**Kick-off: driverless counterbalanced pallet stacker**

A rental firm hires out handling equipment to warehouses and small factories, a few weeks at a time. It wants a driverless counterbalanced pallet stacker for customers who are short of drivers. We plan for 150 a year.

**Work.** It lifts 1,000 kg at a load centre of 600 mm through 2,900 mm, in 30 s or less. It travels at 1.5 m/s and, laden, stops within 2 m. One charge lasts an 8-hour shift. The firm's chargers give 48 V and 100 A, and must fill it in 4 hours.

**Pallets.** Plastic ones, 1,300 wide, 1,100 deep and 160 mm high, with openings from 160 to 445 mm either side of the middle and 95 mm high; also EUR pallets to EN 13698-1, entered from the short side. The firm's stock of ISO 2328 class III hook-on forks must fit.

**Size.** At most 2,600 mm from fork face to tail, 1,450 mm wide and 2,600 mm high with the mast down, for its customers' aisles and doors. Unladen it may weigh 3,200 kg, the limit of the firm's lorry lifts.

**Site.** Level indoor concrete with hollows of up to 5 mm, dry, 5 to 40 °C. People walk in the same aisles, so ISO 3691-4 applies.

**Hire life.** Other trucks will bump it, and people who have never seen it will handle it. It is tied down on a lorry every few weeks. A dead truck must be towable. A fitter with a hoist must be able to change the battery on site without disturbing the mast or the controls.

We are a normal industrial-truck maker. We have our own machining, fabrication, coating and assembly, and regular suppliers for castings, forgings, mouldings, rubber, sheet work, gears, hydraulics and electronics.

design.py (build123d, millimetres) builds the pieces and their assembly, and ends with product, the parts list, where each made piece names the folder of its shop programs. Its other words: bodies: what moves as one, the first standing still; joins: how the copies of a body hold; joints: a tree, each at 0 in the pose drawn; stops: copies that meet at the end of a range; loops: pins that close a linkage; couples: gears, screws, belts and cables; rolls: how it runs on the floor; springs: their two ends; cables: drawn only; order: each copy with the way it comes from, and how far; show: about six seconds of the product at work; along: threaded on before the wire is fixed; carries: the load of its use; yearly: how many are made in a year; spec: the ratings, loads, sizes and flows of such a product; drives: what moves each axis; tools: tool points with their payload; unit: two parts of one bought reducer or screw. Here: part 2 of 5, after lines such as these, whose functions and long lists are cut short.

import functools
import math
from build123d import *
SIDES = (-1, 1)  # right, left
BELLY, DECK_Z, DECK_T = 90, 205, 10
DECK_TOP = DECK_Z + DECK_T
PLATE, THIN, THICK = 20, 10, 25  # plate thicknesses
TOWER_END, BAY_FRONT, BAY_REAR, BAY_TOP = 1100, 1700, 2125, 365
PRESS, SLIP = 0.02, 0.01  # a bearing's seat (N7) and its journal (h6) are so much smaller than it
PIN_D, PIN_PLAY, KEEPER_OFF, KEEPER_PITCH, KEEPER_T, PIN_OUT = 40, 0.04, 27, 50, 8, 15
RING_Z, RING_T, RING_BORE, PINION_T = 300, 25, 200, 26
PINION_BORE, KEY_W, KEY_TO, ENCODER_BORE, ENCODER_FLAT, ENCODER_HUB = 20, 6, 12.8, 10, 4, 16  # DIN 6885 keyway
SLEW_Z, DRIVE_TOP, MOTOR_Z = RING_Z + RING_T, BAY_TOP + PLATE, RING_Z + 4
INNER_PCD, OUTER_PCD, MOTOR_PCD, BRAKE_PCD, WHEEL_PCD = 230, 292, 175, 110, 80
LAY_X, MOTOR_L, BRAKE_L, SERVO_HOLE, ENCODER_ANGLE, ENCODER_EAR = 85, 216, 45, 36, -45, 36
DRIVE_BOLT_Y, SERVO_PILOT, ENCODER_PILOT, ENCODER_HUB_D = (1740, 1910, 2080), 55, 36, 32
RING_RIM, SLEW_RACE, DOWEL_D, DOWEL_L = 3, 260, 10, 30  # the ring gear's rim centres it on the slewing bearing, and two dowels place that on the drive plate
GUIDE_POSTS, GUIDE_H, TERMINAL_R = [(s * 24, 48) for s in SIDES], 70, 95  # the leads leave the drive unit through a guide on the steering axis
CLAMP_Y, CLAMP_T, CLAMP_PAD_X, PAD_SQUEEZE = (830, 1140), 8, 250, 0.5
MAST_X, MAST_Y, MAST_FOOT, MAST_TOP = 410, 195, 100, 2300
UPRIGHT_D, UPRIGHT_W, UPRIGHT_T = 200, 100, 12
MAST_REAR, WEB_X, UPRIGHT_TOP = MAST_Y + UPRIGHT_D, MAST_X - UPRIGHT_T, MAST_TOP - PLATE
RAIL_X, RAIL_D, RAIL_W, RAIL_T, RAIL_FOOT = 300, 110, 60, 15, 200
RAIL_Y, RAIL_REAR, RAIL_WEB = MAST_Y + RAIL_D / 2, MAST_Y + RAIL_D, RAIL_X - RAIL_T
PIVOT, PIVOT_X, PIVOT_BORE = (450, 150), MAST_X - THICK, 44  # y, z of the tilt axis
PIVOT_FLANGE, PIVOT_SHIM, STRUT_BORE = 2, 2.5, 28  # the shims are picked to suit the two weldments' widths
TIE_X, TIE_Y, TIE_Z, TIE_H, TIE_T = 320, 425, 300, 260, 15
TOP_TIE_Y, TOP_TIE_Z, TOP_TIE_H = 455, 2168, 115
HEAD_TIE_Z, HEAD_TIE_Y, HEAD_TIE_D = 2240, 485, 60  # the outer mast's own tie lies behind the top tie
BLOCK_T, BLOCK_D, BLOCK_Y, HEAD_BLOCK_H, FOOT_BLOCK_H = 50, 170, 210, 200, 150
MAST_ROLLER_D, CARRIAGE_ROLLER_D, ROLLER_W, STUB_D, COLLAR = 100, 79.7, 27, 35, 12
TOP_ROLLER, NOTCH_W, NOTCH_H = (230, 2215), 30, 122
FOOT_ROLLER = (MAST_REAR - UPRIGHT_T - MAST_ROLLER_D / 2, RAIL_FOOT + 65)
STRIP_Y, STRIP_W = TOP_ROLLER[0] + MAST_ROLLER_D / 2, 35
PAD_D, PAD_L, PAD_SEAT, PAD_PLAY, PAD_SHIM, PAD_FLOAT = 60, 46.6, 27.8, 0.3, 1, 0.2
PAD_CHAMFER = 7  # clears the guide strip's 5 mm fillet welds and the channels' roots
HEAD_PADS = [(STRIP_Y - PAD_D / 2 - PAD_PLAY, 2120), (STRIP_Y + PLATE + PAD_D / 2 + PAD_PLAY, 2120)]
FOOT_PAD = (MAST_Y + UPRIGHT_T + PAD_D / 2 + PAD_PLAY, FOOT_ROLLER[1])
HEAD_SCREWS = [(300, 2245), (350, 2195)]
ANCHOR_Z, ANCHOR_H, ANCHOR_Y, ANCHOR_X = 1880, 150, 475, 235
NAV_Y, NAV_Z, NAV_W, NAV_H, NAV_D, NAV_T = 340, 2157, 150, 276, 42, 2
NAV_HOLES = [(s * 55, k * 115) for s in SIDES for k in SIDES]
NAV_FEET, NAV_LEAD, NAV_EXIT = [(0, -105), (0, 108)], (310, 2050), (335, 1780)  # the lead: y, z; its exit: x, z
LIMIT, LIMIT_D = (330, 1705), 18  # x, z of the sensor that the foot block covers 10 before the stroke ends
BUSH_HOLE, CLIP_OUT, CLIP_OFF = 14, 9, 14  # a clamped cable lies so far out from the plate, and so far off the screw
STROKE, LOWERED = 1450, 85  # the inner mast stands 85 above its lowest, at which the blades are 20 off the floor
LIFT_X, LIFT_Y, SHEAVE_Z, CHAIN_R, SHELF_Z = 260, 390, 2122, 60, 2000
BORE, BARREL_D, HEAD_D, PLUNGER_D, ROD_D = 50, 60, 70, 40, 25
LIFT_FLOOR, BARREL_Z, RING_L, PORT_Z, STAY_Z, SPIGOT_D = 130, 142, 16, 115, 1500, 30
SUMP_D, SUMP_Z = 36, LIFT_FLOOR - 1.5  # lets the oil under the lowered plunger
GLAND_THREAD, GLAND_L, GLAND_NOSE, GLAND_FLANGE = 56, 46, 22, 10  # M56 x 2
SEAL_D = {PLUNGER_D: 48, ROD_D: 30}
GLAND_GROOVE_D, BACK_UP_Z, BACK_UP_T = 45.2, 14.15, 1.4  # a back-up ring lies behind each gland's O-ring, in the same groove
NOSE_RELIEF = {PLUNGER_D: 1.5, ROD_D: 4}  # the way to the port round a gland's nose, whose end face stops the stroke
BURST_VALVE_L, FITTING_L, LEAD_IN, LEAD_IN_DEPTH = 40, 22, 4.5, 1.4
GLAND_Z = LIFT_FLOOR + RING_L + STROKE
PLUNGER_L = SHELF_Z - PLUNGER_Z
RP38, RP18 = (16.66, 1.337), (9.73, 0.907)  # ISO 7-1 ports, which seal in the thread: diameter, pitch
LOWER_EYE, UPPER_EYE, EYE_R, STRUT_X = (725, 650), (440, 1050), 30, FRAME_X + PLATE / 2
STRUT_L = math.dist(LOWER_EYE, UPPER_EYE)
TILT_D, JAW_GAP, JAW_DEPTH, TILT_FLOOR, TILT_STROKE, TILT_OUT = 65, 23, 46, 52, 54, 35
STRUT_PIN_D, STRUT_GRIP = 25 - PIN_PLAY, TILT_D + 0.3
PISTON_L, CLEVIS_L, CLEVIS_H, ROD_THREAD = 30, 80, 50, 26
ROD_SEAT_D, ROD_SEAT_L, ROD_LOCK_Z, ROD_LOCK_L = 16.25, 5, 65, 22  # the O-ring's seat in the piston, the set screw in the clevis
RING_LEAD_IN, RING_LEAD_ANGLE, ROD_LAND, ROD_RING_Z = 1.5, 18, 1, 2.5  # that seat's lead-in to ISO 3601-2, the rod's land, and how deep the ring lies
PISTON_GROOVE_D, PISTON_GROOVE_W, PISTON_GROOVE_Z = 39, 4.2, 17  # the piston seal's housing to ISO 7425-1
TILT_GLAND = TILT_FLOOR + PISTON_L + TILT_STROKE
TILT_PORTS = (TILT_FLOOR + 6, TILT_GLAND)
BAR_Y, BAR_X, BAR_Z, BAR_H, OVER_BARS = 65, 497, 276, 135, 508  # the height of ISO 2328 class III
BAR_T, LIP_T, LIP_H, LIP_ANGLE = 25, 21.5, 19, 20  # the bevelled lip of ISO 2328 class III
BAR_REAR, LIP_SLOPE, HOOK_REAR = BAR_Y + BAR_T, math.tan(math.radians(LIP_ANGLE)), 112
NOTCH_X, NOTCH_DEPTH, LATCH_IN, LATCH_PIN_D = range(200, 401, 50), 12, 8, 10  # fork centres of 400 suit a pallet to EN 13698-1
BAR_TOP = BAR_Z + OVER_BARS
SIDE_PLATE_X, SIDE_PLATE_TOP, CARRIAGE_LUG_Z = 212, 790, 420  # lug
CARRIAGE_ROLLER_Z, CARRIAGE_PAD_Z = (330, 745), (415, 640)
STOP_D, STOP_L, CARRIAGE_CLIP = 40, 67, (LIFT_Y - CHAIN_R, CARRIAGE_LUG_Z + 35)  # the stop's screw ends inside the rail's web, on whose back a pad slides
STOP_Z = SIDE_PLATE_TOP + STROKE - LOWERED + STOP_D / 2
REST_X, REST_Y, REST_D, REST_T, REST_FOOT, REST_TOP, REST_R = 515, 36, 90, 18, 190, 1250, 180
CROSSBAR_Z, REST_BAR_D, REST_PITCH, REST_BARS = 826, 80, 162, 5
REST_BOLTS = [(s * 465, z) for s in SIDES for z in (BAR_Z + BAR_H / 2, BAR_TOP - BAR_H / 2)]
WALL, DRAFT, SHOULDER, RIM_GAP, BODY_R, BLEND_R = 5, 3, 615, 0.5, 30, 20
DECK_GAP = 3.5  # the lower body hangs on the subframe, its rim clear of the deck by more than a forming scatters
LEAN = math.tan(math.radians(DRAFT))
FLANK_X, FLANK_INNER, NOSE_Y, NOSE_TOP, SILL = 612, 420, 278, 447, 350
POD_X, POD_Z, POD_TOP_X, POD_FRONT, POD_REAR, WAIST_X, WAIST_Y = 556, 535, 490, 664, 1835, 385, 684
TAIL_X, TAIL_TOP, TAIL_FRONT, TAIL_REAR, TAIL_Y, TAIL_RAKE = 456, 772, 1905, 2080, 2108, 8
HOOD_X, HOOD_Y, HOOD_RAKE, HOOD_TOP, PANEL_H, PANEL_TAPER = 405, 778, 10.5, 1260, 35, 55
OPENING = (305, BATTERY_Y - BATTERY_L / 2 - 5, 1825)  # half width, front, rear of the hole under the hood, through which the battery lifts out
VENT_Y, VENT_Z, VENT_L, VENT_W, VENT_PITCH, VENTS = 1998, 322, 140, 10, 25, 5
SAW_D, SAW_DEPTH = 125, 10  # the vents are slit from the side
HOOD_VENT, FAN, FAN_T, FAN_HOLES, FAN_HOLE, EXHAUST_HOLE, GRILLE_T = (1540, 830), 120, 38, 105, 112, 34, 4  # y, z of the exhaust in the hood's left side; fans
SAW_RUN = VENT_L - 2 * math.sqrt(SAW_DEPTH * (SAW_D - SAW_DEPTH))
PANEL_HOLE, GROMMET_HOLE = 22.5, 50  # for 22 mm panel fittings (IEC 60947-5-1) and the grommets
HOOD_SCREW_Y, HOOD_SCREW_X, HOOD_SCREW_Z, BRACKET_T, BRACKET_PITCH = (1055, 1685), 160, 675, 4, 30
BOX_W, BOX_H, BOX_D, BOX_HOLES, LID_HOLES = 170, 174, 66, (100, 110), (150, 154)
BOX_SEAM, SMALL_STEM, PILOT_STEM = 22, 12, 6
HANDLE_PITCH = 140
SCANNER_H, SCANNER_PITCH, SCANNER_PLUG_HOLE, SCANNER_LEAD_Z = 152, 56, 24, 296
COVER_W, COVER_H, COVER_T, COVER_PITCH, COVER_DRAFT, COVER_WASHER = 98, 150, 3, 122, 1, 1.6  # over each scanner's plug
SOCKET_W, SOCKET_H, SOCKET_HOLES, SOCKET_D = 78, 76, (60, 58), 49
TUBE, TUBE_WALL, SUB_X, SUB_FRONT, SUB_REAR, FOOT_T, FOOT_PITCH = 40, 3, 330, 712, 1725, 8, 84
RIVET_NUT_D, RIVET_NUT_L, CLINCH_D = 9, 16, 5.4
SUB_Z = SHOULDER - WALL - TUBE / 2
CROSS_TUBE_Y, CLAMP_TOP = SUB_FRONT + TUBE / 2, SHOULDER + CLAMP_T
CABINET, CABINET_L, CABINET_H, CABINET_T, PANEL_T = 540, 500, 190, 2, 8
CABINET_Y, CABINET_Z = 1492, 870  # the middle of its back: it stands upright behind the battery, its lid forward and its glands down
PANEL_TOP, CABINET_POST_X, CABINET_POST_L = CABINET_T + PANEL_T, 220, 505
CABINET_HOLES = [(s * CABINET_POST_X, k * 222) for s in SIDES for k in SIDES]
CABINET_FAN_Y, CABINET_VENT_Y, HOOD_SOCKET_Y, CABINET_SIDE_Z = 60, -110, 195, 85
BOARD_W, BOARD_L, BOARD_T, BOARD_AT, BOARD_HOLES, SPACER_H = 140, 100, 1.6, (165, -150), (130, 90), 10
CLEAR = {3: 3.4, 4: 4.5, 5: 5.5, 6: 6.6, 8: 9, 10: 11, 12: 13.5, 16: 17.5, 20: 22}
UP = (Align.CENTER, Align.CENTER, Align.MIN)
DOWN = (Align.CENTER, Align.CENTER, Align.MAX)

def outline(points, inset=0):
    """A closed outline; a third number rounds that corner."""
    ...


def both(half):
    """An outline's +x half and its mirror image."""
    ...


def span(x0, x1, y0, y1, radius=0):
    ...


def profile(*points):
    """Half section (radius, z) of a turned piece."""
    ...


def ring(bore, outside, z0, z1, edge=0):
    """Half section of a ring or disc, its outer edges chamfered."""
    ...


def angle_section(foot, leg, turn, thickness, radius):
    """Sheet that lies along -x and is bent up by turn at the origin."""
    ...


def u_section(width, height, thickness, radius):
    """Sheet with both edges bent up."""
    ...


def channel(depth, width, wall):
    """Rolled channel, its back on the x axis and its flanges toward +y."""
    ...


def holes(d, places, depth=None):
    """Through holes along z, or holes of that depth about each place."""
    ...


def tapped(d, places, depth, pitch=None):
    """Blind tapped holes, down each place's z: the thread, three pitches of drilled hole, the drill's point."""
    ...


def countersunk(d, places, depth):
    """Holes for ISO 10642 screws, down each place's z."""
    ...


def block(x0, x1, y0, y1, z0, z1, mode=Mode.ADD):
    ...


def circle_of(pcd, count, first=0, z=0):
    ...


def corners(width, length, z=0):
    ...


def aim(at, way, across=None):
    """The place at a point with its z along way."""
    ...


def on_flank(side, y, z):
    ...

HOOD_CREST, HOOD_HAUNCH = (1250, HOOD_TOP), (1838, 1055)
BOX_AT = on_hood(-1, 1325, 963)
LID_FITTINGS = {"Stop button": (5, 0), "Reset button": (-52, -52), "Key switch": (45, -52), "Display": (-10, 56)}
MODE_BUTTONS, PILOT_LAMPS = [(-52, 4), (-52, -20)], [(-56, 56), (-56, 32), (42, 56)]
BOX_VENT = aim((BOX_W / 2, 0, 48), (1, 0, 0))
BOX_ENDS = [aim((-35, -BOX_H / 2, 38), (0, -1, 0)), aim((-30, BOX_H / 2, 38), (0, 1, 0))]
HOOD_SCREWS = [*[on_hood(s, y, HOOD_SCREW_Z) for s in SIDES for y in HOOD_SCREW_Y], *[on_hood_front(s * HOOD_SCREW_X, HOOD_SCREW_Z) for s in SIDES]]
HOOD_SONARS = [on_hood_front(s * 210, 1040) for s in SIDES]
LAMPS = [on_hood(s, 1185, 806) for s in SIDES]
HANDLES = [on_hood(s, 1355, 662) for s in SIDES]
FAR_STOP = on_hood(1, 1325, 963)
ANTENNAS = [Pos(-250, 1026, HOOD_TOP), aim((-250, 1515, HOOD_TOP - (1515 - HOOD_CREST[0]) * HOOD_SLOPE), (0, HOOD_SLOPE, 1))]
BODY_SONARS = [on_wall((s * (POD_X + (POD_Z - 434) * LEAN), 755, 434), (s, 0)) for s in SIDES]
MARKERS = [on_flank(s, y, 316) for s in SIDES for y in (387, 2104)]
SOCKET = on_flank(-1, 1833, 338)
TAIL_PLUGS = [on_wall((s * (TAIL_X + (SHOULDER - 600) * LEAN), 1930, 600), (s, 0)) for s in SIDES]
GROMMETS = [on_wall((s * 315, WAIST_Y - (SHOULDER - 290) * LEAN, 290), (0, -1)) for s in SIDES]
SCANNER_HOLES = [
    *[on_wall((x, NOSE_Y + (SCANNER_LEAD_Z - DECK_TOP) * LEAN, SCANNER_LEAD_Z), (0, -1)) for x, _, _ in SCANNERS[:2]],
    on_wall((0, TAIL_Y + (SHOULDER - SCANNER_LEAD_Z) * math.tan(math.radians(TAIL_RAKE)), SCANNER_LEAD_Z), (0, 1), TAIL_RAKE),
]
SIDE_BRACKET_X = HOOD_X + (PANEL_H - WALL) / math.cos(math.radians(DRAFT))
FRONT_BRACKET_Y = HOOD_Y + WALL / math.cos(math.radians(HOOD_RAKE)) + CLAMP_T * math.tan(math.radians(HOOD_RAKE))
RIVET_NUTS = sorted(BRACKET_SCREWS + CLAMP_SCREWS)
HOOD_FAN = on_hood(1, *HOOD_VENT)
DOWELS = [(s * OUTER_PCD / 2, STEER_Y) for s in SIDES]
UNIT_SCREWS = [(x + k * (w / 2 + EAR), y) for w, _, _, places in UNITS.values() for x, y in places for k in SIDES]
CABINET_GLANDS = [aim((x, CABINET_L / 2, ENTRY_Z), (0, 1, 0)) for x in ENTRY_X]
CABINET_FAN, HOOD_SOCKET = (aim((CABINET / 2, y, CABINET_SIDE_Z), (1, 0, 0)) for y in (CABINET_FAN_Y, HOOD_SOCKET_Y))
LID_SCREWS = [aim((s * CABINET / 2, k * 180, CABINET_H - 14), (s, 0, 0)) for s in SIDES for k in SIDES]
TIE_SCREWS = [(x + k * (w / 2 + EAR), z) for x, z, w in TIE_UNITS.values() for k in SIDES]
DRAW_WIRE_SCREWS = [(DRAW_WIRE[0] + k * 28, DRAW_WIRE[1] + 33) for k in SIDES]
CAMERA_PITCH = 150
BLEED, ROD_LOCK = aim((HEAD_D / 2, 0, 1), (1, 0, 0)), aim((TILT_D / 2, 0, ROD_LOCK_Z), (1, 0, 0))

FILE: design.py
def make_traction_motor():
    with BuildPart() as part:
        revolve(profile((10.05, 0), (97.5, 0), (97.5, 12), (75, 12), (75, MOTOR_L - 4), (71, MOTOR_L), (10.05, MOTOR_L)))
        revolve(ring(0, 130, 20, MOTOR_L - 20), mode=Mode.SUBTRACT)
        extrude(Plane.XY.offset(130) * span(-35, 35, 70, TERMINAL_R + 20, 6), 70)  # terminal box, on the side away from the steering motor
        holes(CLEAR[8], circle_of(MOTOR_PCD, 4, 45), 30)
        holes(6, circle_of(BRAKE_PCD, 3, 90, MOTOR_L), 28)
    return part.part


def make_traction_rotor():
    with BuildPart() as part:
        revolve(profile((0, -42), (10, -42), (10, 20.2), (15, 20.2), (15, 40), (40, 40), (40, 176), (15, 176), (15, MOTOR_L - 20.2), (10, MOTOR_L - 20.2), (10, MOTOR_L + BRAKE_L + 15), (0, MOTOR_L + BRAKE_L + 15)))
        block(0, 12.5, -2.98, 2.98, -38, -6)
        block(0, 12.5, -2.98, 2.98, MOTOR_L + 2, MOTOR_L + 14)
    return part.part


def make_brake():
    with BuildPart() as part:
        revolve(profile((48, 0), (65, 0), (65, BRAKE_L), (14, BRAKE_L), (14, 15), (48, 15)))
        holes(CLEAR[6], circle_of(BRAKE_PCD, 3, 90))
        holes(6, [(*p, BRAKE_L) for p in GUIDE_POSTS], 28)
        holes(4, [(0, k * ENCODER_EAR, BRAKE_L) for k in SIDES], 20)
    return part.part


def make_brake_disc():
    with BuildPart() as part:
        revolve(ring(20, 92, 0.3, 14.7))
        block(0, 12.8, -3, 3, 0, 15, Mode.SUBTRACT)
    return part.part


def encoder(height, screw, bore):
    """A 58 mm encoder with two ears."""
    with BuildPart() as part:
        revolve(ring(0, 58, 0, height, 1))
        extrude(span(-8, 8, -ENCODER_EAR - 7, ENCODER_EAR + 7, 5), 4)
        holes(CLEAR[screw], [(0, k * ENCODER_EAR) for k in SIDES])
        holes(bore, [(0, 0)], 36)
    return part.part


def make_steering_encoder():
    with BuildPart() as part:
        add(encoder(55, 5, 10.05))
        revolve(ring(10.05, ENCODER_PILOT - 0.1, -30, 0, 0.5))
    return part.part


def make_encoder_shaft():
    """The pinion's set screw bears in a sunk flat, which holds it both ways."""
    screw = RING_Z + 1 + PINION_T + ENCODER_HUB / 2 - DRIVE_TOP
    with BuildPart() as part:
        revolve(ring(0, ENCODER_BORE - 0.02, RING_Z + 2 - DRIVE_TOP, 17, 0.5))
        block(ENCODER_FLAT, ENCODER_BORE, -5, 5, screw - 3, screw + 3, Mode.SUBTRACT)
    return part.part


def make_steering_motor():
    pilot = SERVO_PILOT / 2 - 0.03
    with BuildPart() as part:
        extrude(span(-45, 45, -45, 45, 8), 10)
        revolve(profile((0, -50), (pilot - 1, -50), (pilot, -49), (pilot, 0), (40, 0), (40, 95), (0, 95)))
        extrude(Plane.XY.offset(95) * span(-30, 30, -30, 30, 6), 125)
        block(-14, 14, -46, -30, 170, 200)  # plug
        holes(CLEAR[8], corners(2 * SERVO_HOLE, 2 * SERVO_HOLE), 22)
        holes(26.1, [(0, 0, -25)], 52)
    return part.part


def make_steering_shaft():
    end = RING_Z + 1 - DRIVE_TOP
    with BuildPart() as part:
        revolve(profile((0, end + 0.5), (9.5, end + 0.5), (9.99, end + 1), (9.99, end + PINION_T), (13, end + PINION_T), (13, 0), (0, 0)))
        block(0, 12.5, -2.98, 2.98, end + 3, end + PINION_T - 2)  # key
        holes(6, [(0, 0, end)], 36)
    return part.part


def make_slewing_inner():
    with BuildPart() as part:
        revolve(ring(RING_BORE, SLEW_RACE, 0, 35))
        holes(CLEAR[10], circle_of(INNER_PCD, 8))
        holes(17.5, circle_of(INNER_PCD, 8, 0, 35), 22)
    return part.part


def make_slewing_outer():
    with BuildPart() as part:
        revolve(ring(SLEW_RACE + 0.1, 320, 5, BAY_TOP - SLEW_Z))
        holes(DOWEL_D, [(x, 0, BAY_TOP - SLEW_Z) for x, _ in DOWELS], DOWEL_L)
        holes(10, circle_of(OUTER_PCD, 8, 22.5, BAY_TOP - SLEW_Z), 48)
    return part.part


# ======================================================================== outer mast


def upright(side):
    """Cold-drawn mast channel, straightened, its flanges 176 +-0.5 apart. x runs along the truck from the middle of its back, y inward."""
    at = lambda y: side * (y - MAST_Y - UPRIGHT_D / 2)
    back = lambda y, z: aim((at(y), 0, z), (0, -1, 0))
    with BuildPart() as part:
        extrude(Plane.XY.offset(MAST_FOOT) * channel(UPRIGHT_D, UPRIGHT_W, UPRIGHT_T), UPRIGHT_TOP - MAST_FOOT)
        notch = span(UPRIGHT_W - NOTCH_W, UPRIGHT_W + 20, UPRIGHT_TOP - NOTCH_H, UPRIGHT_TOP + 20, 6)
        extrude(Plane.YZ.offset(at(MAST_Y)) * notch, UPRIGHT_T + 1, both=True, mode=Mode.SUBTRACT)
        countersunk(12, [back(y, z) for y, z in HEAD_SCREWS], UPRIGHT_T + 1)
        holes(8, [aim((at(MAST_REAR), MAST_X - 330, STAY_Z + PLATE / 2), (1, 0, 0))], 2 * UPRIGHT_T + 2)
        if side > 0:
            holes(LIMIT_D, [aim((at(MAST_REAR), MAST_X - LIMIT[0], LIMIT[1]), (1, 0, 0))], 2 * UPRIGHT_T + 2)
        else:
            holes(6, [back(NAV_Y - u, NAV_Z + v) for u, v in NAV_FEET], 2 * UPRIGHT_T + 2)
            holes(BUSH_HOLE, [back(*NAV_LEAD), aim((at(MAST_REAR), MAST_X - NAV_EXIT[0], NAV_EXIT[1]), (1, 0, 0))], 2 * UPRIGHT_T + 2)
    return part.part


def make_left_upright():
    return upright(1)


def make_right_upright():
    return upright(-1)


def make_foot_plate():
    with BuildPart() as part:
        extrude(span(-MAST_X, MAST_X, MAST_Y, LIFT_Y + 38, 3), PLATE)
        extrude(span(-105, 105, MAST_Y + 45, LIFT_Y - 10, 30), PLATE, mode=Mode.SUBTRACT)  # lets dirt fall through
        holes(SPIGOT_D, [(s * LIFT_X, LIFT_Y) for s in SIDES])
        holes(6, DRAW_WIRE_SCREWS)
    return part.part


def make_pivot_lug():
    y, z = PIVOT
    with BuildPart() as part:
        extrude(outline([(MAST_REAR, z - 45), (y + 45, z - 45, 42), (y + 45, z + 25, 42), (MAST_REAR + 15, z + 140), (MAST_REAR, z + 140)]), THICK)
        holes(PIVOT_BORE, [PIVOT])
    return part.part


def make_pivot_bush():
    """Wrapped and lined with PTFE, so that it needs no grease."""
    r, inner, end = (PIVOT_BORE + 0.05) / 2, (PIN_D + 0.04) / 2, THICK - 1
    with BuildPart() as part:
        revolve(profile((inner + 0.5, -PIVOT_FLANGE), (26.5, -PIVOT_FLANGE), (26.5, 0), (r, 0), (r, end - 0.5), (r - 0.5, end), (inner, end), (inner, 0.5 - PIVOT_FLANGE)))
    return part.part


def make_tilt_lug():
    y, z = UPPER_EYE
    with BuildPart() as part:
        extrude(outline([(MAST_REAR, z - 130), (MAST_REAR + 12, z - 130), (MAST_REAR + 18, z - 54, 20), (y + 35, z - 20, 30), (y + 35, z + 33, 32), (MAST_REAR, z + 48)]), PLATE)
        holes(STRUT_BORE, [UPPER_EYE])
    return part.part


def make_strut_bush():
    """Wrapped and lined with PTFE, so that it needs no grease."""
    with BuildPart() as part:
        revolve(ring(25.02, STRUT_BORE + 0.05, 0, PLATE, 0.5))
    return part.part


def make_head_tie():
    """Closes the outer mast at its head, round the inner mast: it keeps the uprights from twisting and spreading under the top rollers."""
    inner, rear = MAST_X - UPRIGHT_W, HEAD_TIE_Y + HEAD_TIE_D
    half = [(inner, HEAD_TIE_Y, 8), (inner, MAST_REAR), (MAST_X - 5, MAST_REAR), (MAST_X - 5, MAST_REAR + 45, 30), (inner + 20, rear, 30)]
    with BuildPart() as part:
        extrude(outline(both(half)), THICK)
    return part.part


def make_tie_ear():
    with BuildPart() as part:
        extrude(span(MAST_REAR, TIE_Y + TIE_T + 10, TIE_Z - 10, TIE_Z + TIE_H + 10), PLATE)
    return part.part


def make_mast_tie():
    with BuildPart() as part:
        extrude(span(-TIE_X, TIE_X, TIE_Z, TIE_Z + TIE_H), TIE_T)
        holes(6, TIE_SCREWS)
    return part.part


def make_anchor_arm():
    with BuildPart() as part:
        extrude(span(MAST_REAR, ANCHOR_Y, ANCHOR_Z, ANCHOR_Z + ANCHOR_H), TIE_T)
    return part.part


def make_anchor_back():
    with BuildPart() as part:
        extrude(span(ANCHOR_X, MAST_X - UPRIGHT_W + TIE_T, ANCHOR_Z, ANCHOR_Z + ANCHOR_H, 4), TIE_T)
    return part.part


def make_anchor_lug():
    with BuildPart() as part:
        extrude(span(ANCHOR_X, MAST_X - UPRIGHT_W, LIFT_Y + CHAIN_R - 22, ANCHOR_Y), THICK)
        holes(CLEAR[16], [(LIFT_X, LIFT_Y + CHAIN_R)])
        tapped(6, [aim((ANCHOR_X, LIFT_Y + CHAIN_R + CLIP_OFF, THICK / 2), (-1, 0, 0))], 10)  # for a cable clamp
    return part.part


def make_head_block():
    with BuildPart() as part:
        extrude(span(BLOCK_Y, BLOCK_Y + BLOCK_D, UPRIGHT_TOP - HEAD_BLOCK_H, UPRIGHT_TOP), BLOCK_T)
        holes(25, [TOP_ROLLER])
        holes(12, HEAD_SCREWS)
        holes(10, HEAD_PADS)
    return part.part


def make_mast_cap():
    x, slot = RAIL_X + 10, RAIL_X + STRIP_W + 3
    with BuildPart() as part:
        extrude(outline([(x, MAST_Y), (MAST_X, MAST_Y), (MAST_X, MAST_REAR), (x, MAST_REAR), (x, STRIP_Y + PLATE + 3), (slot, STRIP_Y + PLATE + 3, 3), (slot, STRIP_Y - 3, 3), (x, STRIP_Y - 3)]), PLATE)
    return part.part


def make_roller_stub():
    """Welded in its plate. The groove takes a DIN 471 circlip."""
    r, end = (STUB_D - SLIP) / 2, COLLAR + ROLLER_W
    journal = [(r, end), (16.5, end), (16.5, end + 1.6), (r, end + 1.6), (r, end + 4.5), (r - 0.5, end + 5), (0, end + 5)]
    with BuildPart() as part:
        revolve(profile((0, -RAIL_T), (11.5, -RAIL_T), (12.45, 1 - RAIL_T), (12.45, 0), (21, 0), (21, COLLAR), (r, COLLAR), *journal))
    return part.part


def make_slide_pad():
    """The foot pads are turned in steps of 0.25 across, and picked to suit the measured channel."""
    r = PAD_D / 2
    with BuildPart() as part:
        revolve(profile((7, 0), (r - 0.5, 0), (r, 0.5), (r, PAD_L - PAD_CHAMFER), (r - PAD_CHAMFER, PAD_L), (10.5, PAD_L), (10.5, PAD_SEAT), (7, PAD_SEAT)))
    return part.part


def make_pad_shim():
    """Thicker or thinner ones take up the scatter of the welded mast's width."""
    with BuildPart() as part:
        Cylinder(PAD_D / 2 - 2, PAD_SHIM, align=UP)
        holes(CLEAR[10], [(0, 0)])
    return part.part


def make_sensor_cover():
    with BuildPart() as part:
        extrude(Plane.XZ * u_section(NAV_W, NAV_D, NAV_T, NAV_T), NAV_H / 2 - 2 * NAV_T, both=True)
        extrude(Plane.YZ * u_section(NAV_H, NAV_D, NAV_T, NAV_T), NAV_W / 2 - 2 * NAV_T, both=True)
        extrude(span(-46, 46, -62, 88, 4), NAV_T, mode=Mode.SUBTRACT)
        holes(CLEAR[4], NAV_HOLES)
    return part.part


# ======================================================================== inner mast and lift


def make_inner_rail():
    with BuildPart() as part:
        extrude(Plane.XY.offset(RAIL_FOOT) * channel(RAIL_D, RAIL_W, RAIL_T), MAST_TOP - RAIL_FOOT)
        holes(12, [aim((0, 0, STOP_Z), (0, 1, 0))], 2 * RAIL_T + 2)
    return part.part


def make_guide_strip():
    with BuildPart() as part:
        extrude(span(-STRIP_W / 2, STRIP_W / 2, -PLATE / 2, PLATE / 2), MAST_TOP - RAIL_FOOT - FOOT_BLOCK_H)
    return part.part


def make_foot_block():
    with BuildPart() as part:
        extrude(span(BLOCK_Y, BLOCK_Y + BLOCK_D, RAIL_FOOT, RAIL_FOOT + FOOT_BLOCK_H), BLOCK_T)
        holes(25, [FOOT_ROLLER])
        holes(10, [FOOT_PAD])
    return part.part


def make_bottom_tie():
    with BuildPart() as part:
        extrude(span(-RAIL_X, RAIL_X, MAST_Y, RAIL_REAR), TIE_T)
    return part.part


def make_top_tie():
    with BuildPart() as part:
        extrude(span(-RAIL_X, RAIL_X, TOP_TIE_Z, TOP_TIE_Z + TOP_TIE_H), PLATE)
    return part.part


def make_head_cheek():
    with BuildPart() as part:
        extrude(outline([(RAIL_REAR, SHELF_Z - 10), (LIFT_Y + 35, SHELF_Z - 10), (LIFT_Y + 35, SHEAVE_Z + 20), (TOP_TIE_Y, TOP_TIE_Z), (TOP_TIE_Y, MAST_TOP), (RAIL_REAR, MAST_TOP)]), RAIL_T)
        holes(25, [(LIFT_Y, SHEAVE_Z)])
    return part.part


def make_shelf():
    with BuildPart() as part:
        extrude(outline([(LIFT_X - 22, LIFT_Y - 30, 15), (RAIL_WEB, LIFT_Y - 30), (RAIL_WEB, LIFT_Y + 30), (LIFT_X - 22, LIFT_Y + 30, 15)]), THICK)
        holes(CLEAR[12], [(LIFT_X, LIFT_Y)])
    return part.part


def make_chain_wheel():
    """A flat groove for the 4 x 4 leaf chain, and a narrow one for the carriage's cable. A DIN 472 circlip keeps it on its bearing."""
    rim, tread, cable, seat, r = CHAIN_R + 4, CHAIN_R - 7.5, CHAIN_R - 4, COLLAR + ROLLER_W, (72 - PRESS) / 2
    bore = [(34, 62), (31, 59), (31, seat), (r, seat), (r, COLLAR), (37.5, COLLAR), (37.5, COLLAR - 2.65), (r, COLLAR - 2.65), (r, 5.5), (r + 0.5, 5)]
    grooves = [(rim, 12), (tread, 12), (tread, 38), (rim, 38), (rim, 48), (cable, 48), (cable, 58), (rim, 58)]
    with BuildPart() as part:
        revolve(profile((rim - 1, 5), (rim, 6), *grooves, (rim, 61), (rim - 1, 62), *bore))
    return part.part


def make_carriage_stop():
    with BuildPart() as part:
        revolve(ring(CLEAR[12], STOP_D, 0, STOP_L, 1))
    return part.part


def make_lift_barrel():
    with BuildPart() as part:
        revolve(ring(BORE, BARREL_D, BARREL_Z, GLAND_Z - 6))
    return part.part


def barrel_foot_blank():
    r, spigot, z = BARREL_D / 2, SPIGOT_D / 2 - 0.05, MAST_FOOT - PLATE + 1
    inside = [(BORE / 2, BARREL_Z), (BORE / 2, LIFT_FLOOR), (SUMP_D / 2, LIFT_FLOOR), (SUMP_D / 2, SUMP_Z), (5, SUMP_Z), (5, PORT_Z - 4), (0, PORT_Z - 4)]
    with BuildPart() as part:
        revolve(profile((0, z), (spigot - 1, z), (spigot, z + 1), (spigot, MAST_FOOT), (r, MAST_FOOT), (r, BARREL_Z - 2), (r - 2, BARREL_Z), *inside))
    return part.part


def make_barrel_foot():
    with BuildPart() as part:
        add(barrel_foot_blank())
        tapped(12, [aim((0, 0, MAST_FOOT - PLATE + 1), (0, 0, -1))], 19)
        holes(RP38[0], [aim((BARREL_D / 2, 0, PORT_Z), (1, 0, 0))], 28)  # Rp3/8 port
        holes(15.25, [aim((BARREL_D / 2, 0, PORT_Z), (1, 0, 0))], 36)
        holes(6, [aim((BARREL_D / 4, 0, PORT_Z), (1, 0, 0))], BARREL_D / 2)
    return part.part


def make_foot_washer():
    with BuildPart() as part:
        Cylinder(22, KEEPER_T, align=UP)
        holes(CLEAR[12], [(0, 0)])
    return part.part


def gland_seat(z):
    """The mouth of a barrel, from its end down to z, where the gland's nose stands."""
    top, r = z + GLAND_L, GLAND_THREAD / 2
    return [(r + 0.5, top), (r, top - 0.5), (r, z + GLAND_NOSE + 4), (r + 0.25, z + GLAND_NOSE + 4), (r + 0.25, z + GLAND_NOSE), (BORE / 2 + 1, z + GLAND_NOSE), (BORE / 2, z + GLAND_NOSE - 2)]


def barrel_head_blank():
    r, socket = HEAD_D / 2, BARREL_D / 2 + 0.15
    with BuildPart() as part:
        revolve(profile((socket, -26), (r - 1, -26), (r, -25), (r, GLAND_L - 1), (r - 1, GLAND_L), *gland_seat(0), (BORE / 2, -6), (socket, -6)))
    return part.part


def make_barrel_head():
    with BuildPart() as part:
        add(barrel_head_blank())
        holes(RP18[0], [BLEED], 24)  # Rp1/8 port for the bleed valve
    return part.part


def gland_blank(rod):
    """From the nose: O-ring groove, M56 x 2, flange; inside, a rod seal's groove and a wiper's seat."""
    r, nose, thread, top = rod / 2 + 0.04, BORE / 2 - 0.03, GLAND_THREAD / 2, GLAND_L + GLAND_FLANGE
    land, floor = nose - NOSE_RELIEF[rod], GLAND_GROOVE_D / 2
    groove = [(nose, 10), (floor, 10), (floor, BACK_UP_Z + BACK_UP_T), (nose, BACK_UP_Z + BACK_UP_T)]
    outside = [(land, 0), (land, 4), (nose - 1, 4), (nose, 5), *groove, (nose, GLAND_NOSE + 3), (thread - 1.5, GLAND_NOSE + 3), (thread, GLAND_NOSE + 4.5)]
    flange = [(thread, GLAND_L - 4), (thread - 1.5, GLAND_L - 4), (thread - 1.5, GLAND_L), (32, GLAND_L), (32, top - 1), (31, top)]
    inside = [(rod / 2 + 4, top), (rod / 2 + 4, top - 5), (r, top - 5), (r, 42), (SEAL_D[rod] / 2, 42), (SEAL_D[rod] / 2, 35), (r, 35), (r, 0)]
    with BuildPart() as part:
        revolve(profile(*outside, *flange, *inside))
    return part.part


def gland(rod):
    with BuildPart() as part:
        add(gland_blank(rod))
        holes(4, circle_of(GLAND_THREAD, 2, 0, GLAND_L + GLAND_FLANGE), 10)  # for a pin spanner
    return part.part


def make_lift_gland():
    return gland(PLUNGER_D)


def make_tilt_gland():
    return gland(ROD_D)


def make_plunger():
    """Its top end has a lead-in for the gland's seal and wiper."""
    r = PLUNGER_D / 2
    with BuildPart() as part:
        revolve(profile((0, 0), (r, 0), (r, PLUNGER_L - LEAD_IN), (r - LEAD_IN_DEPTH, PLUNGER_L), (0, PLUNGER_L)))
        tapped(12, [Pos(0, 0, PLUNGER_L), Rot(180, 0, 0)], 24)
    return part.part


def make_stop_ring():
    """Ends the stroke at the gland; the oil passes round it."""
    with BuildPart() as part:
        revolve(profile((13.44, 0), (23.5, 0), (24.5, 1), (24.5, RING_L), (6.75, RING_L), (6.75, 6.69)))
    return part.part


def make_barrel_stay():
    with BuildPart() as part:
        extrude(span(LIFT_X + 14, 345, MAST_REAR, MAST_REAR + 24), PLATE)
        holes(BARREL_D, [(LIFT_X, LIFT_Y)])
        holes(CLEAR[8], [aim((330, MAST_REAR, PLATE / 2), (0, 1, 0))])
    return part.part


# ======================================================================== tilt cylinder, drawn from its eyes


def jaws(depth):
    """The slot that goes over a lug, and the hole for its pin."""
    extrude(Plane.XZ * span(-JAW_GAP / 2, JAW_GAP / 2, -60, depth, 8.5), 50, both=True, mode=Mode.SUBTRACT)
    holes(25, [aim((0, 0, 0), (1, 0, 0))])


def tilt_barrel_blank():
    r, top, port = TILT_D / 2, TILT_GLAND + GLAND_L, TILT_PORTS[1]
    relief = [(BORE / 2, port + 9), (BORE / 2 + 0.6, port + 5), (BORE / 2 + 0.6, port - 5), (BORE / 2, port - 8)]  # the seals pass the port's edge unharmed
    with BuildPart() as part:
        revolve(profile((0, -27), (r - 7, -27), (r, -20), (r, top - 1), (r - 1, top), *gland_seat(TILT_GLAND), *relief, (BORE / 2, TILT_FLOOR), (0, TILT_FLOOR)))
    return part.part


def make_tilt_barrel():
    with BuildPart() as part:
        add(tilt_barrel_blank())
        jaws(JAW_DEPTH)
        holes(RP18[0], [aim((TILT_D / 2, 0, z), (1, 0, 0)) for z in TILT_PORTS], 24)  # Rp1/8 ports
    return part.part


def make_piston():
    """An O-ring in the rod's thread relief keeps the oil from passing through the thread."""
    r, mouth = BORE / 2 - 0.04, ROD_SEAT_D / 2 + RING_LEAD_IN * math.tan(math.radians(RING_LEAD_ANGLE))
    seat = [(mouth, PISTON_L), (ROD_SEAT_D / 2, PISTON_L - RING_LEAD_IN), (ROD_SEAT_D / 2, PISTON_L - ROD_SEAT_L), (8, PISTON_L - ROD_SEAT_L)]
    floor, z0, z1 = PISTON_GROOVE_D / 2, PISTON_GROOVE_Z, PISTON_GROOVE_Z + PISTON_GROOVE_W
    with BuildPart() as part:
        revolve(profile((8, 0), (14, 0), (15, 1), (15, 12), (r - 0.5, 12), (r, 12.5), (r, z0), (floor, z0), (floor, z1), (r, z1), (r, PISTON_L - 0.5), (r - 0.5, PISTON_L), *seat))
    return part.part


ROD_Z = TILT_FLOOR + TILT_OUT + PISTON_L
ROD_L = STRUT_L - CLEVIS_L - ROD_Z


def make_tilt_rod():
    """At the piston's end a land narrows the thread's relief to the O-ring's groove, and keeps the ring beyond the lead-in."""
    threaded, shoulder = [(0, -ROD_THREAD), (6.5, -ROD_THREAD), (8, 1.5 - ROD_THREAD), (8, -4), (6.5, -4)], [(ROD_D / 2 - 1, 0), (ROD_D / 2, 2)]
    piston_end = [*threaded, (6.5, -ROD_LAND), (8, -ROD_LAND), (8, 0), *shoulder]
    clevis_end = [*threaded, (6.5, 0), *shoulder]
    with BuildPart() as part:
        revolve(profile(*piston_end, *[(r, ROD_L - z) for r, z in reversed(clevis_end)]))
    return part.part


def make_clevis():
    with BuildPart() as part:
        block(-TILT_D / 2, TILT_D / 2, -CLEVIS_H / 2, CLEVIS_H / 2, -22, CLEVIS_L)
        jaws(JAW_DEPTH)
        holes(16, [(0, 0, CLEVIS_L)], 2 * (CLEVIS_L - JAW_DEPTH) + 2)
        holes(5, [ROD_LOCK], TILT_D)  # its set screw keeps the rod from unscrewing
        holes(6, [ROD_LOCK], 2 * ROD_LOCK_L)
    return part.part


def make_strut_pin(grinding_stock=0):
    r, grip = STRUT_PIN_D / 2 + grinding_stock, STRUT_GRIP
    with BuildPart() as part:
        revolve(profile((0, -4), (15.5, -4), (16, -3.5), (16, 0), (r, 0), (r, grip), (11.95, grip), (11.95, grip + 1.3), (r, grip + 1.3), (r, grip + 3.5), (r - 1, grip + 4.5), (0, grip + 4.5)))
    return part.part


# ======================================================================== carriage and backrest


def fork_bar(z):
    with BuildPart() as part:
        extrude(span(-BAR_X + 1, BAR_X - 1, z, z + BAR_H, 4), BAR_T)
        countersunk(12, [(x, at, BAR_T) for x, at in REST_BOLTS if z < at < z + BAR_H], BAR_T)
    return part.part


def lip_bevel(edge, way):
    """What comes off the back of a bar's edge, for the forks' hooks; way points away from the bar."""
    cut = BAR_T - LIP_T
    extrude(Plane.YZ * outline([(edge, cut), (edge - way * cut / LIP_SLOPE, 0), (edge, 0)]), BAR_X, both=True, mode=Mode.SUBTRACT)


def upper_bar_blank():
    with BuildPart() as part:
        add(fork_bar(BAR_TOP - BAR_H))
        for x in (s * at for s in SIDES for at in NOTCH_X):  # notches for the forks' latches
            extrude(span(x - 8, x + 8, BAR_TOP - NOTCH_DEPTH, BAR_TOP + NOTCH_DEPTH, 4), BAR_T, mode=Mode.SUBTRACT)
    return part.part


def make_upper_bar():
    with BuildPart() as part:
        add(upper_bar_blank())
        lip_bevel(BAR_TOP, 1)
    return part.part


def lower_bar_blank():
    with BuildPart() as part:
        add(fork_bar(BAR_Z))
        tapped(6, [aim((k * CAMERA_PITCH / 2, BAR_Z, BAR_T - PLATE / 2), (0, -1, 0)) for k in SIDES], 14)
    return part.part


def make_lower_bar():
    with BuildPart() as part:
        add(lower_bar_blank())
        lip_bevel(BAR_Z, -1)
    return part.part

def make_side_plate():
    """Its front corners are cut back, so that the forks' hooks slide past."""
    front, rear, lug, foot = BAR_REAR, RAIL_REAR - 10, LIFT_Y - CHAIN_R + 20, RAIL_FOOT + LOWERED
    edge = [(rear, foot, 10), (lug, CARRIAGE_LUG_Z - 30, 10), (lug, CARRIAGE_LUG_Z + 50, 10), (rear, CARRIAGE_LUG_Z + 100, 20), (rear, SIDE_PLATE_TOP, 10)]
    relief, low, high = HOOK_REAR + 5, BAR_Z + LIP_H + 5, BAR_TOP - LIP_H - 5
    with BuildPart() as part:
        extrude(outline([(front, low), (relief, low, 5), (relief + 15, foot), *edge, (relief + 20, SIDE_PLATE_TOP), (relief, high, 5), (front, high)]), THICK)
        holes(25, [(RAIL_Y, z) for z in CARRIAGE_ROLLER_Z])
        holes(10, [(RAIL_Y, z) for z in CARRIAGE_PAD_Z])
        holes(6, [CARRIAGE_CLIP])
    return part.part


def make_chain_lug():
    y = LIFT_Y - CHAIN_R
    with BuildPart() as part:
        extrude(span(SIDE_PLATE_X + THICK, LIFT_X + 21, y - 20, y + 20), THICK)
        holes(CLEAR[16], [(LIFT_X, y)])
    return part.part


def make_hoop():
    outer, inner = [(REST_X, REST_FOOT), (REST_X, REST_TOP, REST_R)], [(REST_X - REST_T, REST_FOOT), (REST_X - REST_T, REST_TOP - REST_T, REST_R - REST_T)]
    with BuildPart() as part:
        extrude(outline([*both(outer), *reversed(both(inner))]), REST_D)
    return part.part


def make_crossbar():
    with BuildPart() as part:
        extrude(span(REST_T - REST_X, REST_X - REST_T, 0, REST_T), REST_D)
    return part.part


def make_backrest_bar():
    with BuildPart() as part:
        extrude(span(-REST_T / 2, REST_T / 2, -REST_BAR_D / 2, REST_BAR_D / 2), REST_TOP - CROSSBAR_Z - 2 * REST_T)
    return part.part


def make_backrest_lug():
    with BuildPart() as part:
        extrude(outline([(-25, -40, 10), (REST_X - REST_T - REST_BOLTS[-1][0], -40), (REST_X - REST_T - REST_BOLTS[-1][0], 40), (-25, 40, 10)]), TIE_T)
        holes(12, [(0, 0)])
    return part.part


# ======================================================================== covers


def creases(solid, above):
    """The edges at which two faces meet at an angle."""
    faces = [(face, set(face.edges())) for face in solid.faces()]
    normals = lambda edge: [face.normal_at(edge @ 0.5) for face, edges in faces if edge in edges]
    return [e for e in solid.edges() if (e @ 0.5).Z > above and len(n := normals(e)) == 2 and n[0].dot(n[1]) < 0.999]


def leaning(at, z, way, z0, z1, lean=DRAFT):
    """Two corners, at z0 and z1, of a drafted wall that passes through (at, z) and leans toward way."""
    return [(at + way * (level - z) * math.tan(math.radians(lean)), level) for level in (z0, z1)]


def lump(side_view, front_view, radius, inset):
    """What two views have in common, its edges rounded; inset gives the same body so much smaller."""
    with BuildPart() as part:
        extrude(Plane.YZ * outline(side_view, inset), 700, both=True)
        extrude(Plane.XZ * outline(front_view, inset), 2400, both=True, mode=Mode.INTERSECT)
        fillet(creases(part.part, front_view[0][1] + 15), radius - inset)
    return part.part


def skirt(inset):
    """Two noses, the sill and the rise to the tail, with the mast's bay between the noses."""
    rise = [leaning(TAIL_Y, SHOULDER, -1, 100, SHOULDER, TAIL_RAKE)[0], (TAIL_Y, SHOULDER, 44), (2030, SHOULDER, 44), (1560, SILL, 60), (620, SILL, 60), (480, NOSE_TOP, 120)]
    foot, brow = leaning(NOSE_Y, DECK_TOP, 1, 100, NOSE_TOP)
    with BuildPart() as part:
        extrude(Plane.YZ * outline([foot, *rise, (*brow, 44)], inset), 700, both=True)
        extrude(Plane.XZ * outline(both(leaning(FLANK_X, DECK_TOP, -1, 50, 900)), inset), 2400, both=True, mode=Mode.INTERSECT)
        extrude(Plane.XZ * outline(both(leaning(FLANK_INNER, DECK_TOP, 1, 50, 900)), -inset), 800, both=True, mode=Mode.SUBTRACT)
        fillet([e for e in creases(part.part, 115) if abs((e @ 0.5).Y - 800) > 1], BODY_R - inset)
    return part.part


def pod(inset):
    """The pod with its sloping shoulders, and the tail block behind it."""
    grown = (SHOULDER - DECK_Z + 50) * LEAN  # the plan is drawn where the draft starts
    side, waist, front, rear, neck = POD_X + grown - (SHOULDER - POD_Z) * LEAN, WAIST_Y - grown, POD_FRONT - grown, POD_REAR + grown, TAIL_X + grown
    plan = [(WAIST_X - 25, waist, 30), (WAIST_X + 15, front, 60), (side, front, 60), (side, rear, 60), (neck, rear, 24), (neck, 2300)]
    slope = (SHOULDER - POD_Z) / (POD_X - POD_TOP_X)
    shoulder = [(700, 50), (700, POD_Z - (700 - POD_X) * slope), (POD_TOP_X, SHOULDER, 50)]
    (foot, top), (heel, back) = leaning(TAIL_FRONT, TAIL_TOP, 1, SHOULDER, TAIL_TOP), leaning(TAIL_REAR, TAIL_TOP, -1, 50, TAIL_TOP)
    with BuildPart() as part:
        extrude(Plane.XZ.offset(-foot[0] + 28) * outline(both(shoulder), inset), 1500, dir=(0, -1, 0))
        extrude(Plane.YZ * (outline([(1700, 50), heel, (*back, 44), (*top, 44), (*foot, 24), (1700, SHOULDER)], inset) & span(foot[0] - 28, 2400, 0, 900)), 700, both=True)
        extrude(Plane.XY.offset(DECK_Z - 50) * outline(both(plan), inset / math.cos(math.radians(DRAFT))), 700, taper=DRAFT, mode=Mode.INTERSECT)
        fillet(creases(part.part, DECK_Z - 40), BODY_R - inset)
    return part.part


@functools.cache
def body_form(inset):
    """The lower body as a solid."""
    with BuildPart() as part:
        add([skirt(inset), pod(inset)])
        split(bisect_by=Plane.XY.offset(DECK_Z - 45))
        fillet(creases(part.part, DECK_Z - 40), BLEND_R + inset)
    return part.part


@functools.cache
def hood_form(inset):
    """The hood as a solid: a dome with a raised panel on each side."""
    rake = lambda z: (HOOD_Y + (z - SHOULDER) * math.tan(math.radians(HOOD_RAKE)), z)
    dome = [rake(400), (HOOD_HAUNCH[0] + (HOOD_HAUNCH[1] - 400) * LEAN, 400), (*HOOD_HAUNCH, 430), (*HOOD_CREST, 1200), (*rake(HOOD_TOP), 130)]
    panel = [(850, 430, 100), (1802, 430, 100), (1772, 1008, 370), (1245, 1192, 900), (965, 1192, 110)]
    wall = Plane((HOOD_X, 0, SHOULDER), x_dir=(0, 1, 0), z_dir=(1, 0, LEAN)).offset(-inset)
    with BuildPart() as raised:
        extrude(outline(panel, inset * math.tan(math.radians(45 - PANEL_TAPER / 2))), PANEL_H, taper=PANEL_TAPER)
        fillet(raised.faces().sort_by(Axis.Z)[-1].edges(), 34 - inset)
    left = wall.location * Pos(0, -SHOULDER) * raised.part
    with BuildPart() as part:
        add([lump(dome, both(leaning(HOOD_X, SHOULDER, -1, 400, 1400)), 52, inset), left, left.mirror(Plane.YZ)])
        fillet(creases(part.part, 405), 26 + inset)
    return part.part


def body_windows():
    """The hole under the hood and the slots for the tilt towers, seen from above."""
    slots = [span(s * STRUT_X - 13, s * STRUT_X + 13, LOWER_EYE[0] - EYE_R - 3, LOWER_EYE[0] + EYE_R + 3, 4) for s in SIDES]
    return [span(-OPENING[0], OPENING[0], *OPENING[1:], 8), *slots]


def vent_places(side):
    """The middle of each vent, on the flank's outer face."""
    return [on_flank(side, VENT_Y, VENT_Z + k * VENT_PITCH).position for k in range(VENTS)]


def slit(side, places):
    """Vents in a side wall. Inside, their ends run out as the saw leaves them"""
    with BuildSketch(*[Plane(place + Vector(side * (SAW_D / 2 - SAW_DEPTH), 0, 0)) for place in places]) as sketch:
        SlotCenterToCenter(SAW_RUN, SAW_D, rotation=90)
    extrude(sketch.sketch, VENT_W / 2, both=True, mode=Mode.SUBTRACT)


BODY_HOLES = {
    PANEL_HOLE: [*BODY_SONARS, *MARKERS, *TAIL_PLUGS, *SCANNER_HOLES],
    GROMMET_HOLE: [*GROMMETS, SOCKET],
    CLEAR[6]: [Pos(x, y, SHOULDER) for x, y in RIVET_NUTS],
    CLEAR[5]: [SOCKET * Pos(p) for p in corners(*SOCKET_HOLES)],
}
HOOD_HOLES = {
    PANEL_HOLE: [*HOOD_SONARS, *LAMPS, FAR_STOP, *ANTENNAS, BOX_AT],
    CLEAR[8]: HOOD_SCREWS,
    CLEAR[6]: [place * Pos(k * HANDLE_PITCH / 2, 0) for place in HANDLES for k in SIDES],
    CLEAR[5]: [BOX_AT * Pos(p) for p in corners(*BOX_HOLES)],
    EXHAUST_HOLE: [HOOD_FAN * Pos(p) for p in ((0, 0), *circle_of(FAN_HOLE - EXHAUST_HOLE, 6))],
    CLEAR[4]: [HOOD_FAN * Pos(p) for p in corners(FAN_HOLES, FAN_HOLES)],
}


def make_lower_body():
    with BuildPart() as part:
        add(body_form(0))
        add(body_form(WALL), mode=Mode.SUBTRACT)
        split(bisect_by=Plane.XY.offset(DECK_TOP + DECK_GAP))
        for window in body_windows():
            extrude(Plane.XY.offset(SHOULDER) * window, 20, both=True, mode=Mode.SUBTRACT)
        for side in SIDES:
            slit(side, vent_places(side))
        for d, places in BODY_HOLES.items():
            holes(d, places, 3 * WALL)
    return part.part


def make_hood():
    with BuildPart() as part:
        add(hood_form(0))
        add(hood_form(WALL), mode=Mode.SUBTRACT)
        split(bisect_by=Plane.XY.offset(SHOULDER + RIM_GAP))
        for d, places in HOOD_HOLES.items():
            holes(d, places, 3 * WALL)
    return part.part


def hood_bracket(lean, reach, z):
    """Its foot stands at z; its leg lies against the hood's wall."""
    a = math.radians(lean)
    rise = (HOOD_SCREW_Z - z - WALL * math.sin(a)) / math.cos(a)
    with BuildPart() as part:
        extrude(Plane.XZ * angle_section(reach + 14, rise + 18, 90 + lean, BRACKET_T, BRACKET_T), 27, both=True)
        holes(CLEAR[6], [(-reach, k * BRACKET_PITCH / 2) for k in SIDES], 3 * BRACKET_T)
        holes(CLEAR[8], [aim((-rise * math.sin(a), 0, rise * math.cos(a)), (math.cos(a), 0, math.sin(a)))], 3 * BRACKET_T)
    return part.part


def make_side_bracket():
    return hood_bracket(DRAFT, SIDE_BRACKET_X - SUB_X, SHOULDER)


def make_front_bracket():
    return hood_bracket(HOOD_RAKE, CLAMP_Y[0] - FRONT_BRACKET_Y, CLAMP_TOP)


def scanner_cover_form(inset=0):
    """Its outside as a solid, with foot and ribs; or, with an inset, its hollow."""
    x = COVER_W / 2
    ribs = [(at, -x, 0) for at in (-16, 0, 16)] + [(s * x, at, s * 90) for s in SIDES for at in (-18, 18, 34)]
    with BuildPart() as part:
        extrude(outline(both([(x, -x, 24), (x, x, 10)]), inset), COVER_H - inset, taper=COVER_DRAFT)
        fillet(part.faces().sort_by(Axis.Z)[-1].edges(), 6 - inset)
        if not inset:
            extrude(span(-COVER_PITCH / 2 - 9, COVER_PITCH / 2 + 9, -10, 10, 6), COVER_T, taper=COVER_DRAFT)
            for *at, turn in ribs:
                extrude(Pos(*at) * Rot(0, 0, turn) * span(-2, 2, -2, 4), COVER_H - 20, taper=COVER_DRAFT / 2)
            fillet([edge for edge in part.edges() if edge.is_interior], COVER_T / 3)
    return part.part


def lead_slot():
    """The slot in a scanner cover's back. Its edges lean by over 3 degrees, for the mould's shut-off."""
    return Plane.XZ * outline(both([(11, -1), (6, SCANNER_LEAD_Z - DECK_TOP + 8, 5)]))


def make_scanner_cover():
    """Stands on the deck over a scanner's screws and plug; the lead leaves by the slot in its back, toward +y."""
    with BuildPart() as part:
        add(scanner_cover_form())
        add(scanner_cover_form(COVER_T), mode=Mode.SUBTRACT)
        extrude(lead_slot(), -COVER_W, mode=Mode.SUBTRACT)
        holes(CLEAR[6], [(k * COVER_PITCH / 2, 0) for k in SIDES])
    return part.part


def make_control_box():
    x, y = BOX_W / 2, BOX_H / 2
    with BuildPart() as part:
        extrude(span(-x, x, -y, y, 8), BOX_D)
        extrude(Plane.XY.offset(BOX_SEAM) * (span(-BOX_W, BOX_W, -BOX_H, BOX_H) - span(1 - x, x - 1, 1 - y, y - 1, 7)), 1, both=True, mode=Mode.SUBTRACT)  # seam
        extrude(Plane.XZ.offset(16) * outline([(x - 2, BOX_SEAM - 10), (x + 3, BOX_SEAM - 4), (x + 3, BOX_SEAM + 5), (x - 2, BOX_SEAM + 5)]), 22)  # catch
        extrude(Plane.XY.offset(WALL) * span(WALL - x, x - WALL, WALL - y, y - WALL, 4), BOX_D, mode=Mode.SUBTRACT)
        with Locations(*corners(*LID_HOLES, WALL)):
            Cylinder(8, BOX_D - WALL, align=UP)
        holes(5, corners(*LID_HOLES, BOX_D), 24)  # for heat-set inserts
        holes(CLEAR[5], corners(*BOX_HOLES))
        holes(PANEL_HOLE, [Location(), *BOX_ENDS], 3 * WALL)
        holes(SMALL_STEM + 0.5, [BOX_VENT], 3 * WALL)
    return part.part


def make_control_lid():
    with BuildPart() as part:
        extrude(span(-BOX_W / 2, BOX_W / 2, -BOX_H / 2, BOX_H / 2, 8), WALL)
        holes(CLEAR[4], corners(*LID_HOLES))
        holes(PANEL_HOLE, LID_FITTINGS.values())
        holes(SMALL_STEM + 0.5, MODE_BUTTONS)
        holes(PILOT_STEM + 0.5, PILOT_LAMPS)
    return part.part


# ======================================================================== subframe and cabinet


def tube(length, nuts_at=()):
    """Square tube along x, with holes for rivet nuts in its top."""
    half = TUBE / 2
    with BuildPart() as part:
        extrude(Plane.YZ * span(-half, half, -half, half, 4), length / 2, both=True)
        extrude(Plane.YZ * span(TUBE_WALL - half, half - TUBE_WALL, TUBE_WALL - half, half - TUBE_WALL, 4 - TUBE_WALL), length, both=True, mode=Mode.SUBTRACT)
        if nuts_at:
            holes(RIVET_NUT_D, [(x, 0, half) for x in nuts_at], 3 * TUBE_WALL)
    return part.part


def make_top_tube():
    return tube(SUB_REAR - SUB_FRONT, [y - (SUB_FRONT + SUB_REAR) / 2 for x, y in RIVET_NUTS if x > 0])


def make_cross_tube():
    return tube(2 * SUB_X - TUBE)


def make_cabinet_post():
    return tube(CABINET_POST_L, [CABINET_Z + y - (SUB_Z + TUBE / 2 + CABINET_POST_L / 2) for x, y in CABINET_HOLES if x > 0])


POST_L = SUB_Z - TUBE / 2 - DECK_TOP - FOOT_T


def make_post():
    return tube(POST_L)


def make_post_foot():
    with BuildPart() as part:
        extrude(span(-56, 56, -24, 24, 5), FOOT_T)
        holes(CLEAR[8], [(k * FOOT_PITCH / 2, 0) for k in SIDES])
        holes(10, [(0, 0)])  # vents the post
    return part.part


def make_cabinet():
    """Drawn lying on its back. The fan blows in through one side, past the drives, and the air leaves by slots in the other."""
    with BuildPart() as part:
        extrude(Plane.XZ * u_section(CABINET, CABINET_H - CABINET_T, CABINET_T, CABINET_T), CABINET_L / 2 - 2 * CABINET_T, both=True)
        extrude(Plane.YZ * u_section(CABINET_L, CABINET_H, CABINET_T, CABINET_T), CABINET / 2 - 2 * CABINET_T, both=True)
        holes(CLEAR[6], CABINET_HOLES, 10)
        holes(32.5, [*CABINET_GLANDS, HOOD_SOCKET], 10)
        holes(CLINCH_D, LID_SCREWS, 10)
        holes(FAN_HOLE, [CABINET_FAN], 10)
        holes(CLEAR[4], [CABINET_FAN * Pos(p) for p in corners(FAN_HOLES, FAN_HOLES)], 10)
        with BuildSketch(Plane.YZ.offset(-CABINET / 2)):
            with Locations((CABINET_VENT_Y, CABINET_SIDE_Z)):
                with GridLocations(16, 0, 10, 1):
                    SlotOverall(110, 8, rotation=90)
        extrude(amount=CABINET_T, mode=Mode.SUBTRACT)
    return part.part


def make_cabinet_lid():
    """Drawn upside down."""
    with BuildPart() as part:
        extrude(Plane.XZ * u_section(CABINET + 2 * CABINET_T + 0.4, 30, CABINET_T, CABINET_T), CABINET_L / 2, both=True)
        holes(CLEAR[4], [aim((p.position.X, p.position.Y, CABINET_H + CABINET_T - p.position.Z), (1, 0, 0)) for p in LID_SCREWS], 10)
    return part.part


def make_mounting_plate():
    """Also the drives' heat spreader."""
    x, y = CABINET / 2 - 12, CABINET_L / 2 - 12
    with BuildPart() as part:
        extrude(span(-x, x, -y, y, 8), PANEL_T)
        holes(CLEAR[6], CABINET_HOLES)
        holes(5, UNIT_SCREWS)
        holes(3, [(BOARD_AT[0] + x, BOARD_AT[1] + y) for x, y, _ in corners(*BOARD_HOLES)])
    return part.part


def make_io_board():
    with BuildPart() as part:
        extrude(span(-BOARD_W / 2, BOARD_W / 2, -BOARD_L / 2, BOARD_L / 2), BOARD_T)
        holes(3.2, corners(*BOARD_HOLES))
    return part.part


# ======================================================================== bought parts

CAP_HEADS = {3: (5.5, 2.5), 4: (7, 3), 5: (8.5, 4), 6: (10, 5), 8: (13, 6), 10: (16, 8), 12: (18, 10)}  # across, key
BUTTON_HEADS = {4: (7.6, 2.2, 2.5), 5: (9.5, 2.75, 3), 6: (10.5, 3.3, 4)}  # across, high, key
STEM_D, STEM_L, PANEL_NUT = 22, 26, 5  # panel fittings are M22 x 1.5
SMALL_L, SMALL_NUT = 12, 3  # small ones are M12 x 1 and M6 x 0.5


def hexagon(flats, z0, z1, mode=Mode.ADD):
    with BuildSketch(Plane.XY.offset(z0)) as sketch:
        RegularPolygon(flats / 2, 6, major_radius=False)
    extrude(sketch.sketch, z1 - z0, mode=mode)


def shank(d, length):
    tip = min(0.6, 0.12 * d)
    return [(0, -length), (d / 2 - tip, -length), (d / 2, tip - length)]


def cap_screw(d, length):
    across, key = CAP_HEADS[d]
    with BuildPart() as part:
        revolve(profile(*shank(d, length), (d / 2, 0), (across / 2, 0), (across / 2, 0.9 * d), (across / 2 - 0.09 * d, d), (0, d)))
        hexagon(key, 0.45 * d, d, Mode.SUBTRACT)
    return part.part


def button_screw(d, length):
    across, high, key = BUTTON_HEADS[d]
    with BuildPart() as part:
        revolve(profile(*shank(d, length), (d / 2, 0), (across / 2, 0), (across / 2, 0.15 * high), (0.45 * across, 0.4 * high), (0.21 * across, high), (0, high)))
        hexagon(key, 0.4 * high, high, Mode.SUBTRACT)
    return part.part


def flat_screw(d, length):
    with BuildPart() as part:
        revolve(profile(*shank(d, length), (d / 2, -0.62 * d), (1.12 * d, 0), (0, 0)))
        hexagon(2 * d / 3, -0.44 * d, 0, Mode.SUBTRACT)
    return part.part


def hex_bolt(d, length, flats, high):
    with BuildPart() as part:
        revolve(profile(*shank(d, length), (d / 2, 0), (0, 0)))
        hexagon(flats, 0, high)
    return part.part


def set_screw(d, length):
    with BuildPart() as part:
        revolve(profile(*shank(d, length), (d / 2, 0), (0, 0)))
        hexagon(d / 2, -d / 2, 0, Mode.SUBTRACT)
    return part.part


def make_rod_lock_screw():
    with BuildPart() as part:
        add(set_screw(6, 16))
        Cylinder(2, 20, align=DOWN)
        hexagon(3, -3, 0, Mode.SUBTRACT)
    return part.part


def nut(d, flats, high):
    with BuildPart() as part:
        hexagon(flats, 0, high)
        holes(d, [(0, 0)])
    return part.part


def lock_nut(d, flats, high, insert):
    with BuildPart() as part:
        add(nut(d, flats, high))
        revolve(ring(d, flats - 0.5, high, high + insert, 0.5))
    return part.part
